Small laboratories cut silicon and ceramic wafers into dice on a bench dicing saw. Many still glue the wafer down with wax, which costs an hour of heating and cleaning per wafer. They need a vacuum chuck: a round table that holds a wafer on dicing film while a thin wheel cuts through it and partway into the film. The stage then turns 90 degrees for the second cuts.

The saw supplies vacuum, valve and water separator. Its stage is flat, without holes. A solid steel spigot stands at its centre, 30 mm h6, 10 to 11 mm long, with a 0.5 mm chamfer on top. The chuck must come off with the 3 mm T-handle hexagon key in the saw's kit. The wheel finds its height by electrical touch, so the chuck's top must conduct to the stage. Everything stands in water with abrasive dust.

The maker is a small machine shop with two machinists. It can spend at most 2,000 euros on tooling for this product.

| Need | Target or limit |
|---|---|
| Wafer | 100 ± 0.5 mm, with one flat 32.5 mm long; backed to its edge |
| Smallest die | 4 mm square, supported wherever it lies |
| Height of the top over the stage | varies by at most 0.03 mm |
| Hold-down | at least 150 N at 60 kPa below the room |
| Side push of the wheel | 10 N, anywhere on the wafer |
| Vacuum line | 6 mm polyurethane tube, changed by hand |
| Height above the stage | at most 36 mm |
| Reach from the turning axis, without tube | at most 75 mm |
| Mass | at most 0.5 kg |
| Making cost | at most 150 euros |
| Volume | 200 a year |

**Design reasoning**

**What the cut asks of the table**

The wheel has to stop inside the film, so the surface behind the film sets the quality of every cut. That surface must be flat, parallel to the stage and firm under small dice. The loads are modest: 10 N sideways, which at the wafer's edge is also 10 N × 0.05 m = 0.5 N·m of twist. The vacuum has to hold the film against both, and the mounting has to hold the chuck against the same.

**Spreading the vacuum**

I consider three tops. A porous ceramic plate supports dice everywhere, but it needs a holder and a sealed joint, and its pores collect dust. At 150 euros I don't want a special plate as well as a machined body. A plate full of drilled holes needs a chamber beneath it, so again two pieces and a seal. Grooves cut into one solid body need neither. The film closes them, and a plain rim seals the edge. I take the grooves.

They are 1.6 mm wide and 1 mm deep, in rings at a 3 mm pitch. A 4 mm die is wider than one pitch, so over the rings it always has land beneath it; the lands between them are 1.4 mm wide. Twelve rings run from 22 to 88 mm mean diameter. A thirteenth would reach a radius of 47.8 mm, but the wafer's flat lies only 47.3 mm from the centre, so part of that groove would have film alone above it. With twelve, the last groove ends at 44.8 mm and the wafer still overlaps the rim by 2.5 mm at the flat.

The mean radii add up to 330 mm, so the rings cover 2π × 330 × 1.6 = 3,320 mm². The crossing grooves bring this to about 3,480 mm². At 60 kPa that gives 209 N, counting only the open area. Six rings at a 6 mm pitch would give about 118 N, short of the 150 N asked. If film on metal has a friction of 0.2, 209 N resists 42 N of side push, or about 1.25 N·m of twist at a mean radius of 30 mm. The wheel's 10 N and 0.5 N·m together use under two thirds of that.

Two grooves cross at the centre and join all the rings to one port. The port is a 1.6 mm hole, no wider than the grooves. A 4 mm port with a 13 mm countersink would pass more air and add about 6 N of hold-down, but dice above it would lie on film alone. Over the bare crossing a 4 mm die still rests on its four corners, each with (4 − 1.6) / 2 = 1.2 mm of land.

**Getting the air out past the spigot**

The spigot is solid, so air must leave sideways, above the socket that takes it. The socket is 12 mm deep. A 5 mm cross drilling runs at 20.5 mm above the base, which leaves 6 mm of solid metal between it and the socket floor. The mounting therefore cannot leak into the vacuum. The drilling enters from one side and stops just past the centre hole, so no far end needs a plug.

A hose barb grips the tube tightly and is slow to free by hand. A bought push-in fitting lets go of the 6 mm tube when its collar is pressed 1.2 mm. I choose a straight one with an R 1/8 taper thread, sealed with PTFE. Its hexagon is 15.7 mm over the turned corners and has to rotate under the overhanging top. At 20.5 mm it reaches 28.35 mm, 0.65 mm below the flange. Below the port's thread, 2.6 mm of wall remains. Raising the axis would thicken that wall but use up the hexagon's clearance. I estimate the taper's stress in the wall at 95 MPa for 5 N·m and 170 MPa for 9 N·m, against a yield of 240 MPa. That is still to be tested.

**Shedding weight below the face**

Stainless steel would suit the water, but this body would weigh about 1.2 kg in it. In aluminium 6061-T6 it weighs about 0.41 kg. Even so, a plain 105 mm cylinder would come to 0.71 kg, and an 87 mm drum carried down to the base would still make the chuck about 0.52 kg. So the body has three steps: a flange 105 mm across and 3 mm thick, a drum 87 mm across and 16 mm high, and a hub 67 mm across and 13 mm high. After its 0.2 mm edge chamfer the face is 104.6 mm across. Nothing on the chuck centres the wafer, and a 101 mm flange would back the largest one only if the hand laid it within 0.05 mm. This one leaves (104.6 − 100.5) / 2 = 2 mm for the hand's error, and at the flat the smallest wafer then still overlaps the rim by 0.2 mm. It costs about 5 g more and leaves the spanner 5 of the hexagon's 12 mm. The drum also sets the fitting back under the flange.

**Landing flat on the stage**

A close socket along the whole spigot would bind. With 0.1 mm of play, a chuck lowered at 2 degrees jams after about 3 mm, long before the base lands. I bore the socket 31 mm wide up to 6 mm, above a 0.8 mm lead-in, and keep the 30.1 mm seat between 7 and 11 mm up, below a 1 mm corner radius. At most 11 − 7 − 0.5 = 3.5 mm of the spigot's full diameter ever enters the seat. At a tilt of 3 degrees the base's low edge hangs 33.3 × sin 3° = 1.7 mm down, so it touches the stage with only 1.8 mm in the seat. Binding there needs 0.1 / 1.8, or about 3.2 degrees. The base lands first and levels the chuck.

Screws down through the face would cost lands, and the stage has no holes for them. One M6 × 10 set screw through the hub suits the 3 mm key. It sits 90 degrees round from the fitting, so the tube is out of the key's way. Its axis is 7.5 mm up, within the seat's height, so the far wall can take the push directly opposite. At that height the key's T-handle can turn only beyond the stage's edge, and that reach is still to be tested. The 4 mm brass tip raises no burr on the spigot. At 3 N·m it pushes with about 3 / (0.2 × 0.006) = 2,500 N. With friction of 0.1 on both sides of the spigot, that resists 2 × 0.1 × 2,500 × 0.015 = 7.5 N·m, far above 0.5 N·m.

**Making two hundred a year**

A casting needs a tool and still has to be machined on every working face, and pores could leak. I start from stress-relieved bar. The underside only steps outward, so hub, drum, flange and socket are turned in one grip, and the base is true to the seat. The hub is then held in soft jaws for the face and the centre port. The radial grooves need a mill in any case, so one small end mill cuts the rings too, all to one width and depth. The side holes are drilled and tapped on the same machine.

Clear anodising protects the body from water and separates it from the stainless and plated parts. Socket and M6 thread are cut oversize for the coat. Lapping comes last, with 0.05 mm of stock on face and base. It brings all lands and the rim into one plane and bares both faces, which gives the wheel's touch signal its path to the stage.

Assembly is short: wash and blow out the body, screw in the fitting at 3 to 5 N·m, run in the set screw with anti-seize paste until its tip is 0.5 mm short of the socket, then check flatness, continuity and leakage.

**Check against the brief**

- Wafer backed to its edge: met for a wafer laid by hand within 2 mm of the centre.
- Smallest die: met. Over the rings a 4 mm die always has land under it, and over the centre port it rests on its four corners.
- Height variation: to be tested; the face is toleranced flat, and parallel to the base, within 0.02 mm.
- Hold-down: met by calculation, 209 N; the airflow through the 1.6 mm port has to be tested.
- Side push: to be tested, since it rests on the film's friction.
- Vacuum line: met, 6 mm push-in.
- Height: met, 32 mm.
- Reach: met, about 65 mm to the collar.
- Mass: met, about 0.43 kg.
- Conduction to the stage: to be tested on each chuck.
- Tooling: no dedicated mould or die is needed; not costed.
- Making cost: not costed. One solid body, standard bar and two bought items serve it.
- Volume: not shown. Shop time is not costed; the hours per chuck, times 200, have to fit the two machinists' year.
- Removal with the kit's 3 mm key: open. The buyer has to give the stage's size and the key's blade length, since the blade must reach from the stage's edge to the tightened screw, whose outer end is about 26 mm from the axis.
- Water and abrasive dust: not shown. A wet trial with dust has to settle wear, clogging of the 1.6 mm port and corrosion of the bare base against the stage.

Some weak spots remain. The wall under the port limits how hard a fitter may tighten. The bare face and base can stain, so they must be dried, and a scored face must be lapped again. The screw pushes the chuck about 0.05 mm off centre, and up to 0.07 mm at the limits of the fit. All grooves are one zone, so torn film weakens the grip everywhere. That stays open: I must ask the buyer before release whether the saw stops the cut when the vacuum drops.

design.py (build123d, millimetres) builds the pieces and their assembly, and ends with product, the parts list, where each made piece names the folder of its shop programs. Its other words: bodies: what moves as one, the first standing still; joints: a tree, each at 0 in the pose drawn; holds_by: the pair that keeps a setting, or hand, or load; stops: copies that meet at the end of a range; order: each copy with the way it comes from, and how far; show: about six seconds of the product at work; comes_out: pulls right out; part_of: the larger machine; carries: the load of its use; yearly: how many are made in a year; spec: the ratings, loads, sizes and flows of such a product; tolerances: datums, sizes and fits that matter, by piece.

FILE: design.py
"""Grooved vacuum chuck for 100 mm wafers on a bench dicing saw."""
from math import radians, tan

from build123d import *


# Body: three turned steps, the base at z = 0
FLANGE_D, FLANGE_H = 105, 3  # wafer chuck 100: the flat carries a wafer of up to 100.5 on film, laid within 2 of centre
DRUM_D, DRUM_H = 87, 16
HUB_D, HUB_H = 67, 13
DRUM_TOP = HUB_H + DRUM_H
HEIGHT = DRUM_TOP + FLANGE_H
EDGE = 0.2  # chamfer on the outside edges
ROOT_R = 1  # radius in the shoulders

# Socket: its seat is short and deep inside, so the base meets the stage before a tilted chuck can wedge
SPIGOT_D, SPIGOT_PLAY = 30, 0.1  # the saw's spigot, h6, 10 to 11 long
SOCKET_D, SOCKET_DEPTH = SPIGOT_D + SPIGOT_PLAY, 12  # H8 after anodising
RELIEF_D, RELIEF_DEPTH, SEAT_Z = 31, 6, 7  # wide mouth, and a cone from there to the seat
SOCKET_LEAD = 0.8  # lead-in chamfer

# Face: rings, joined to the centre port by two crossing grooves
GROOVE_W, GROOVE_DEPTH = 1.6, 1
RINGS, FIRST_RING_D, RING_PITCH = 12, 22, 3
RING_RADII = [FIRST_RING_D / 2 + i * RING_PITCH for i in range(RINGS)]
CENTRE_D = GROOVE_W  # no wider, so the smallest die has land here too

# Vacuum port in the drum, toward -x
PORT_Z = 20.5  # the hexagon turns clear of the flange; the wall under the thread bears a fitter's 9 N m
PORT_D, PORT_PITCH = 9.728, 0.907  # Rc 1/8 taper to ISO 7-1, for an R 1/8 fitting; drawn parallel
PORT_CORE_D, PORT_CORE_DEPTH = 8.4, 13
PORT_THREAD_DEPTH, PORT_MOUTH_D = 8, 10  # full thread, without the tap's lead
PASSAGE_D = 5  # cross drilling from the port to the centre hole
PASSAGE_DEPTH = DRUM_D / 2 + 3  # ends just past the centre hole
DRILL_POINT = 118

# Set screw in the hub, toward -y
SCREW_Z = 7.5
SCREW_D, SCREW_PITCH, SCREW_MOUTH_D = 6, 1, 6.6  # M6 to ISO 261
SCREW_L = 10  # sunk in its hole
TIP_D, TIP_L = 4, 1.2  # brass tip, which raises no burr on the spigot
SCREW_GAP = 0.5  # the tip is backed off the socket, ready for the spigot
KEY_AF, KEY_DEPTH = 3, 3.9  # hexagon socket, tightened to 3 N m with a T-handle key

# Bought push-in fitting, R 1/8 to 6 mm tube; z = 0 is the hexagon's shoulder
TUBE_D = 6  # polyurethane tube to ISO 14743
TUBE_PLAY, TUBE_STOP, FITTING_BORE = 0.1, 3, 5
NIPPLE_L = 7.5  # R 1/8 taper thread, drawn parallel
HEX_AF, HEX_L, HEX_CORNER_D, HEX_FACE_D, HEX_CHAMFER = 14, 12, 15.7, 13.2, 1
NOSE_D, NOSE_L, NOSE_R = 12.6, 3, 1.2
SLEEVE_D, SLEEVE_L = 11.2, 1.5
FITTING_L = HEX_L + NOSE_L + SLEEVE_L
COLLAR_D, COLLAR_T, COLLAR_R, COLLAR_TRAVEL = 14.2, 1.8, 0.4, 1.2
STEM_D, STEM_L, STEM_PLAY = 8.6, 6, 0.2
STAND_OFF = 2  # the taper is tight here, at 3 to 5 N m
HEX_TURN = 24  # where the hexagon comes to rest


def point_length(d, angle=DRILL_POINT):
    """Length of a drill's cone."""
    return d / 2 / tan(radians(angle / 2))


def drill(plane, d, depth, angle=DRILL_POINT):
    """A hole at the plane's origin, at full diameter to depth, ending in a cone."""
    with BuildPart() as hole:
        with BuildSketch(Plane(plane.origin, plane.x_dir, plane.y_dir)):
            tip = depth + point_length(d, angle)
            Polygon((0, 0), (d / 2, 0), (d / 2, depth), (0, tip), align=None)
        revolve(axis=Axis(plane.origin, plane.z_dir))
    return hole.part


def make_body():
    face = Plane.XY.offset(HEIGHT)
    port = Plane((-DRUM_D / 2, 0, PORT_Z), x_dir=(0, 0, 1), z_dir=(-1, 0, 0))
    screw = Plane((0, -HUB_D / 2, SCREW_Z), x_dir=(0, 0, 1), z_dir=(0, -1, 0))
    socket_r, hub_r, drum_r, flange_r = SOCKET_D / 2, HUB_D / 2, DRUM_D / 2, FLANGE_D / 2
    relief_r = RELIEF_D / 2
    lead_in = [(relief_r, 0)]
    edges = [(hub_r, 0), (drum_r, HUB_H), (flange_r, DRUM_TOP), (flange_r, HEIGHT)]
    roots = [(socket_r, SOCKET_DEPTH), (hub_r, HUB_H), (drum_r, DRUM_TOP)]
    with BuildPart() as body:
        # Hub, drum, flange and socket
        with BuildSketch(Plane.XZ) as section:
            Polygon((0, SOCKET_DEPTH), (socket_r, SOCKET_DEPTH), (socket_r, SEAT_Z), (relief_r, RELIEF_DEPTH),
                    (relief_r, 0), (hub_r, 0), (hub_r, HUB_H), (drum_r, HUB_H), (drum_r, DRUM_TOP),
                    (flange_r, DRUM_TOP), (flange_r, HEIGHT), (0, HEIGHT), align=None)
            chamfer([section.vertices().sort_by_distance(p)[0] for p in lead_in], SOCKET_LEAD)
            chamfer([section.vertices().sort_by_distance(p)[0] for p in edges], EDGE)
            fillet([section.vertices().sort_by_distance(p)[0] for p in roots], ROOT_R)
        revolve(axis=Axis.Z)
        # Ring grooves and radial grooves
        with BuildSketch(face):
            for r in reversed(RING_RADII):
                Circle(r + GROOVE_W / 2)
                Circle(r - GROOVE_W / 2, mode=Mode.SUBTRACT)
            Rectangle(2 * RING_RADII[-1], GROOVE_W)
            Rectangle(GROOVE_W, 2 * RING_RADII[-1])
        extrude(amount=-GROOVE_DEPTH, mode=Mode.SUBTRACT)
        # Centre port, down to the cross drilling
        add(drill(face, CENTRE_D, HEIGHT - PORT_Z), mode=Mode.SUBTRACT)
        # Side port and cross drilling
        with Locations(port):
            CounterSinkHole(PORT_D / 2, PORT_MOUTH_D / 2, PORT_THREAD_DEPTH, 90)
        add(drill(port, PORT_CORE_D, PORT_CORE_DEPTH), mode=Mode.SUBTRACT)
        add(drill(port, PASSAGE_D, PASSAGE_DEPTH), mode=Mode.SUBTRACT)
        # Set screw's thread, through to the socket
        with Locations(screw):
            CounterSinkHole(SCREW_D / 2, SCREW_MOUTH_D / 2, hub_r, 90)
    return body.part


def make_fitting():
    with BuildPart() as fitting:
        # Hexagon with turned corners
        with BuildSketch():
            RegularPolygon(HEX_AF / 2, 6, major_radius=False)
        extrude(amount=HEX_L)
        with BuildSketch(Plane.XZ):
            Polygon((0, 0), (HEX_FACE_D / 2, 0), (HEX_CORNER_D / 2, HEX_CHAMFER),
                    (HEX_CORNER_D / 2, HEX_L - HEX_CHAMFER), (HEX_FACE_D / 2, HEX_L), (0, HEX_L), align=None)
        revolve(axis=Axis.Z, mode=Mode.INTERSECT)
        # Nose, guide sleeve and threaded nipple
        with BuildSketch(Plane.XY.offset(HEX_L)):
            Circle(NOSE_D / 2)
        extrude(amount=NOSE_L)
        fillet(fitting.edges().sort_by(Axis.Z)[-1], NOSE_R)
        with BuildSketch(Plane.XY.offset(HEX_L)):
            Circle(SLEEVE_D / 2)
        extrude(amount=NOSE_L + SLEEVE_L)
        with BuildSketch():
            Circle(PORT_D / 2)
        extrude(amount=-NIPPLE_L)
        # Bores for the air, the tube and the collar
        with Locations((0, 0, FITTING_L)):
            Hole(FITTING_BORE / 2)
            CounterBoreHole((TUBE_D + TUBE_PLAY) / 2, (STEM_D + STEM_PLAY) / 2, STEM_L, FITTING_L - TUBE_STOP)
    return fitting.part


def make_collar():
    with BuildPart() as collar:
        with BuildSketch():
            Circle(COLLAR_D / 2)
        extrude(amount=COLLAR_T)
        fillet(collar.edges().filter_by(GeomType.CIRCLE), COLLAR_R)
        with BuildSketch():
            Circle(STEM_D / 2)
        extrude(amount=-STEM_L)
        Hole((TUBE_D + TUBE_PLAY) / 2)
    return collar.part


def make_set_screw():
    """Hexagon socket set screw with a brass tip; z = 0 is the key's end."""
    with BuildPart() as screw:
        with BuildSketch():
            Circle(SCREW_D / 2)
        extrude(amount=-SCREW_L)
        chamfer(screw.edges().sort_by(Axis.Z)[0], SCREW_D / 10)
        with BuildSketch(Plane.XY.offset(-SCREW_L)):
            Circle(TIP_D / 2)
        extrude(amount=-TIP_L)
        with BuildSketch():
            RegularPolygon(KEY_AF / 2, 6, major_radius=False)
        extrude(amount=-KEY_DEPTH, mode=Mode.SUBTRACT)
    return screw.part


FITTING_X = -DRUM_D / 2 - STAND_OFF
COLLAR_X = FITTING_X - FITTING_L - COLLAR_TRAVEL
MOUTH_X = COLLAR_X - COLLAR_T
SCREW_Y = -SOCKET_D / 2 - SCREW_GAP - TIP_L - SCREW_L

if __name__ == "__main__":
    assembly = Compound(children=[
        Location((0, 0, 0)) * make_body(),  # Body-1
        Location((FITTING_X, 0, PORT_Z), (0, -90, HEX_TURN)) * make_fitting(),  # Fitting-1
        Location((COLLAR_X, 0, PORT_Z), (0, -90, 0)) * make_collar(),  # Release collar-1
        Location((0, SCREW_Y, SCREW_Z), (90, 0, 0)) * make_set_screw(),  # Set screw-1
    ])

FITTING = "straight push-in fitting, R1/8 male with PTFE sealant, for 6 mm tube, vacuum to 9 bar"
TURN_TIGHT = 360 * (SCREW_GAP + SPIGOT_PLAY) / SCREW_PITCH  # the spigot then lies against the far wall
TURN_OUT = -360 * (HUB_D - SOCKET_D) / 2 / SCREW_PITCH
SEAT_MIDDLE = (SEAT_Z + SOCKET_DEPTH) / 2

product = {
    "name": "4 inch vacuum chuck for a dicing saw",
    "yearly": 200,
    "part_of": "wafer dicing saw",
    "pieces": {
        # Clear anodised all over, socket and threads too. Face and base are lapped last, to bare metal,
        # so the blade's touch-off and static reach the stage
        "Body": {"folder": "body", "material": "aluminium 6061-T6", "finish": "aluminium", "threads": [
            {"male": False, "d": PORT_D, "pitch": PORT_PITCH,
             "from": [-DRUM_D / 2, 0, PORT_Z], "to": [-DRUM_D / 2 + PORT_THREAD_DEPTH, 0, PORT_Z]},
            {"male": False, "d": SCREW_D, "pitch": SCREW_PITCH,
             "from": [0, -HUB_D / 2, SCREW_Z], "to": [0, -SOCKET_D / 2, SCREW_Z]}]},
        "Fitting": {"bought": FITTING, "material": "nickel-plated brass", "finish": "nickel", "grams": 17, "threads": [
            {"male": True, "d": PORT_D, "pitch": PORT_PITCH, "from": [0, 0, 0], "to": [0, 0, -NIPPLE_L]}]},
        "Release collar": {"bought": FITTING, "material": "acetal (POM)", "finish": "#c9c5bb plastic", "grams": 0.6},
        "Set screw": {"bought": f"hexagon socket set screw M{SCREW_D}x{SCREW_L}, A2, with brass tip",
                      "material": "stainless steel 304", "finish": "stainless steel", "grams": 1.6, "threads": [
            {"male": True, "d": SCREW_D, "pitch": SCREW_PITCH, "from": [0, 0, 0], "to": [0, 0, -SCREW_L]}]},
    },
    "bodies": {"chuck": ["Body-1", "Fitting-1"], "collar": ["Release collar-1"], "screw": ["Set screw-1"]},
    "joints": [
        # A finger presses the collar; the grip ring inside the unit springs it back
        {"name": "release", "type": "slide", "on": "chuck", "moves": "collar", "at": [COLLAR_X, 0, PORT_Z],
         "axis": [1, 0, 0], "range": [0, COLLAR_TRAVEL], "holds_by": "hand"},
        # The screw stops on the spigot, which belongs to the saw
        {"name": "clamp", "type": "screw", "on": "chuck", "moves": "screw", "at": [0, SCREW_Y, SCREW_Z],
         "axis": [0, 1, 0], "pitch": SCREW_PITCH, "range": [TURN_OUT, TURN_TIGHT], "comes_out": True},
    ],
    "stops": [{"joint": "release", "at": COLLAR_TRAVEL, "between": ["Release collar-1", "Fitting-1"]}],
    "order": [
        {"put": ["Body-1"]},
        {"put": ["Fitting-1", "Release collar-1"], "from": [-1, 0, 0], "travel": 20},
        {"put": ["Set screw-1"], "from": [0, -1, 0], "travel": 40},  # with PTFE anti-seize paste on its thread
    ],
    "show": [
        {"move": {"clamp": 0.75 * TURN_OUT}, "seconds": 1.8},
        {"move": {"clamp": TURN_TIGHT}, "seconds": 2},
        {"move": {"release": COLLAR_TRAVEL}, "seconds": 1.2},
        {"move": {"release": 0}, "seconds": 1.2},
    ],
    "carries": [{"on": ["Body-1"], "newtons": 380}],
    "tolerances": {"Body": {
        "general": "ISO 2768-mK",
        "datums": [[0, (HUB_D + SOCKET_D) / 4, 0], [0, SOCKET_D / 2, SEAT_MIDDLE]],
        # The face is flat, and parallel to the base, within 0.02; given as its place
        "features": [{"at": [0, 0, SEAT_MIDDLE], "d": SOCKET_D, "size": "H8", "ra": 0.8},
                     {"at": [0, FLANGE_D / 2 - FLANGE_H, HEIGHT], "place": 0.01, "ra": 0.4}]}},
    "spec": {
        "size": [FLANGE_D / 2 - MOUTH_X, FLANGE_D, HEIGHT], "grams": 431,
        "wafer": 100, "vacuum": ["Body-1", "Fitting-1"], "mbar": 400, "range_c": [5, 40],
        "wetted": ["Body-1", "Fitting-1", "Release collar-1", "Set screw-1"], "meets": ["water"], "use": "wet",
        "mates": [
            ["Body-1", "wafer chuck 100", [0, 0, HEIGHT], [0, 0, 1]],
            ["Body-1", f"stage spigot {SPIGOT_D}", [0, 0, 0], [0, 0, -1]],
            ["Release collar-1", "push-in 6", [MOUTH_X, 0, PORT_Z], [-1, 0, 0]],
        ],
        "flows": [{"of": "air", "bar": -0.61, "in": [0, 0, HEIGHT - GROOVE_DEPTH],
                   "out": [MOUTH_X + 1, 0, PORT_Z], "bore": CENTRE_D}],
    },
}
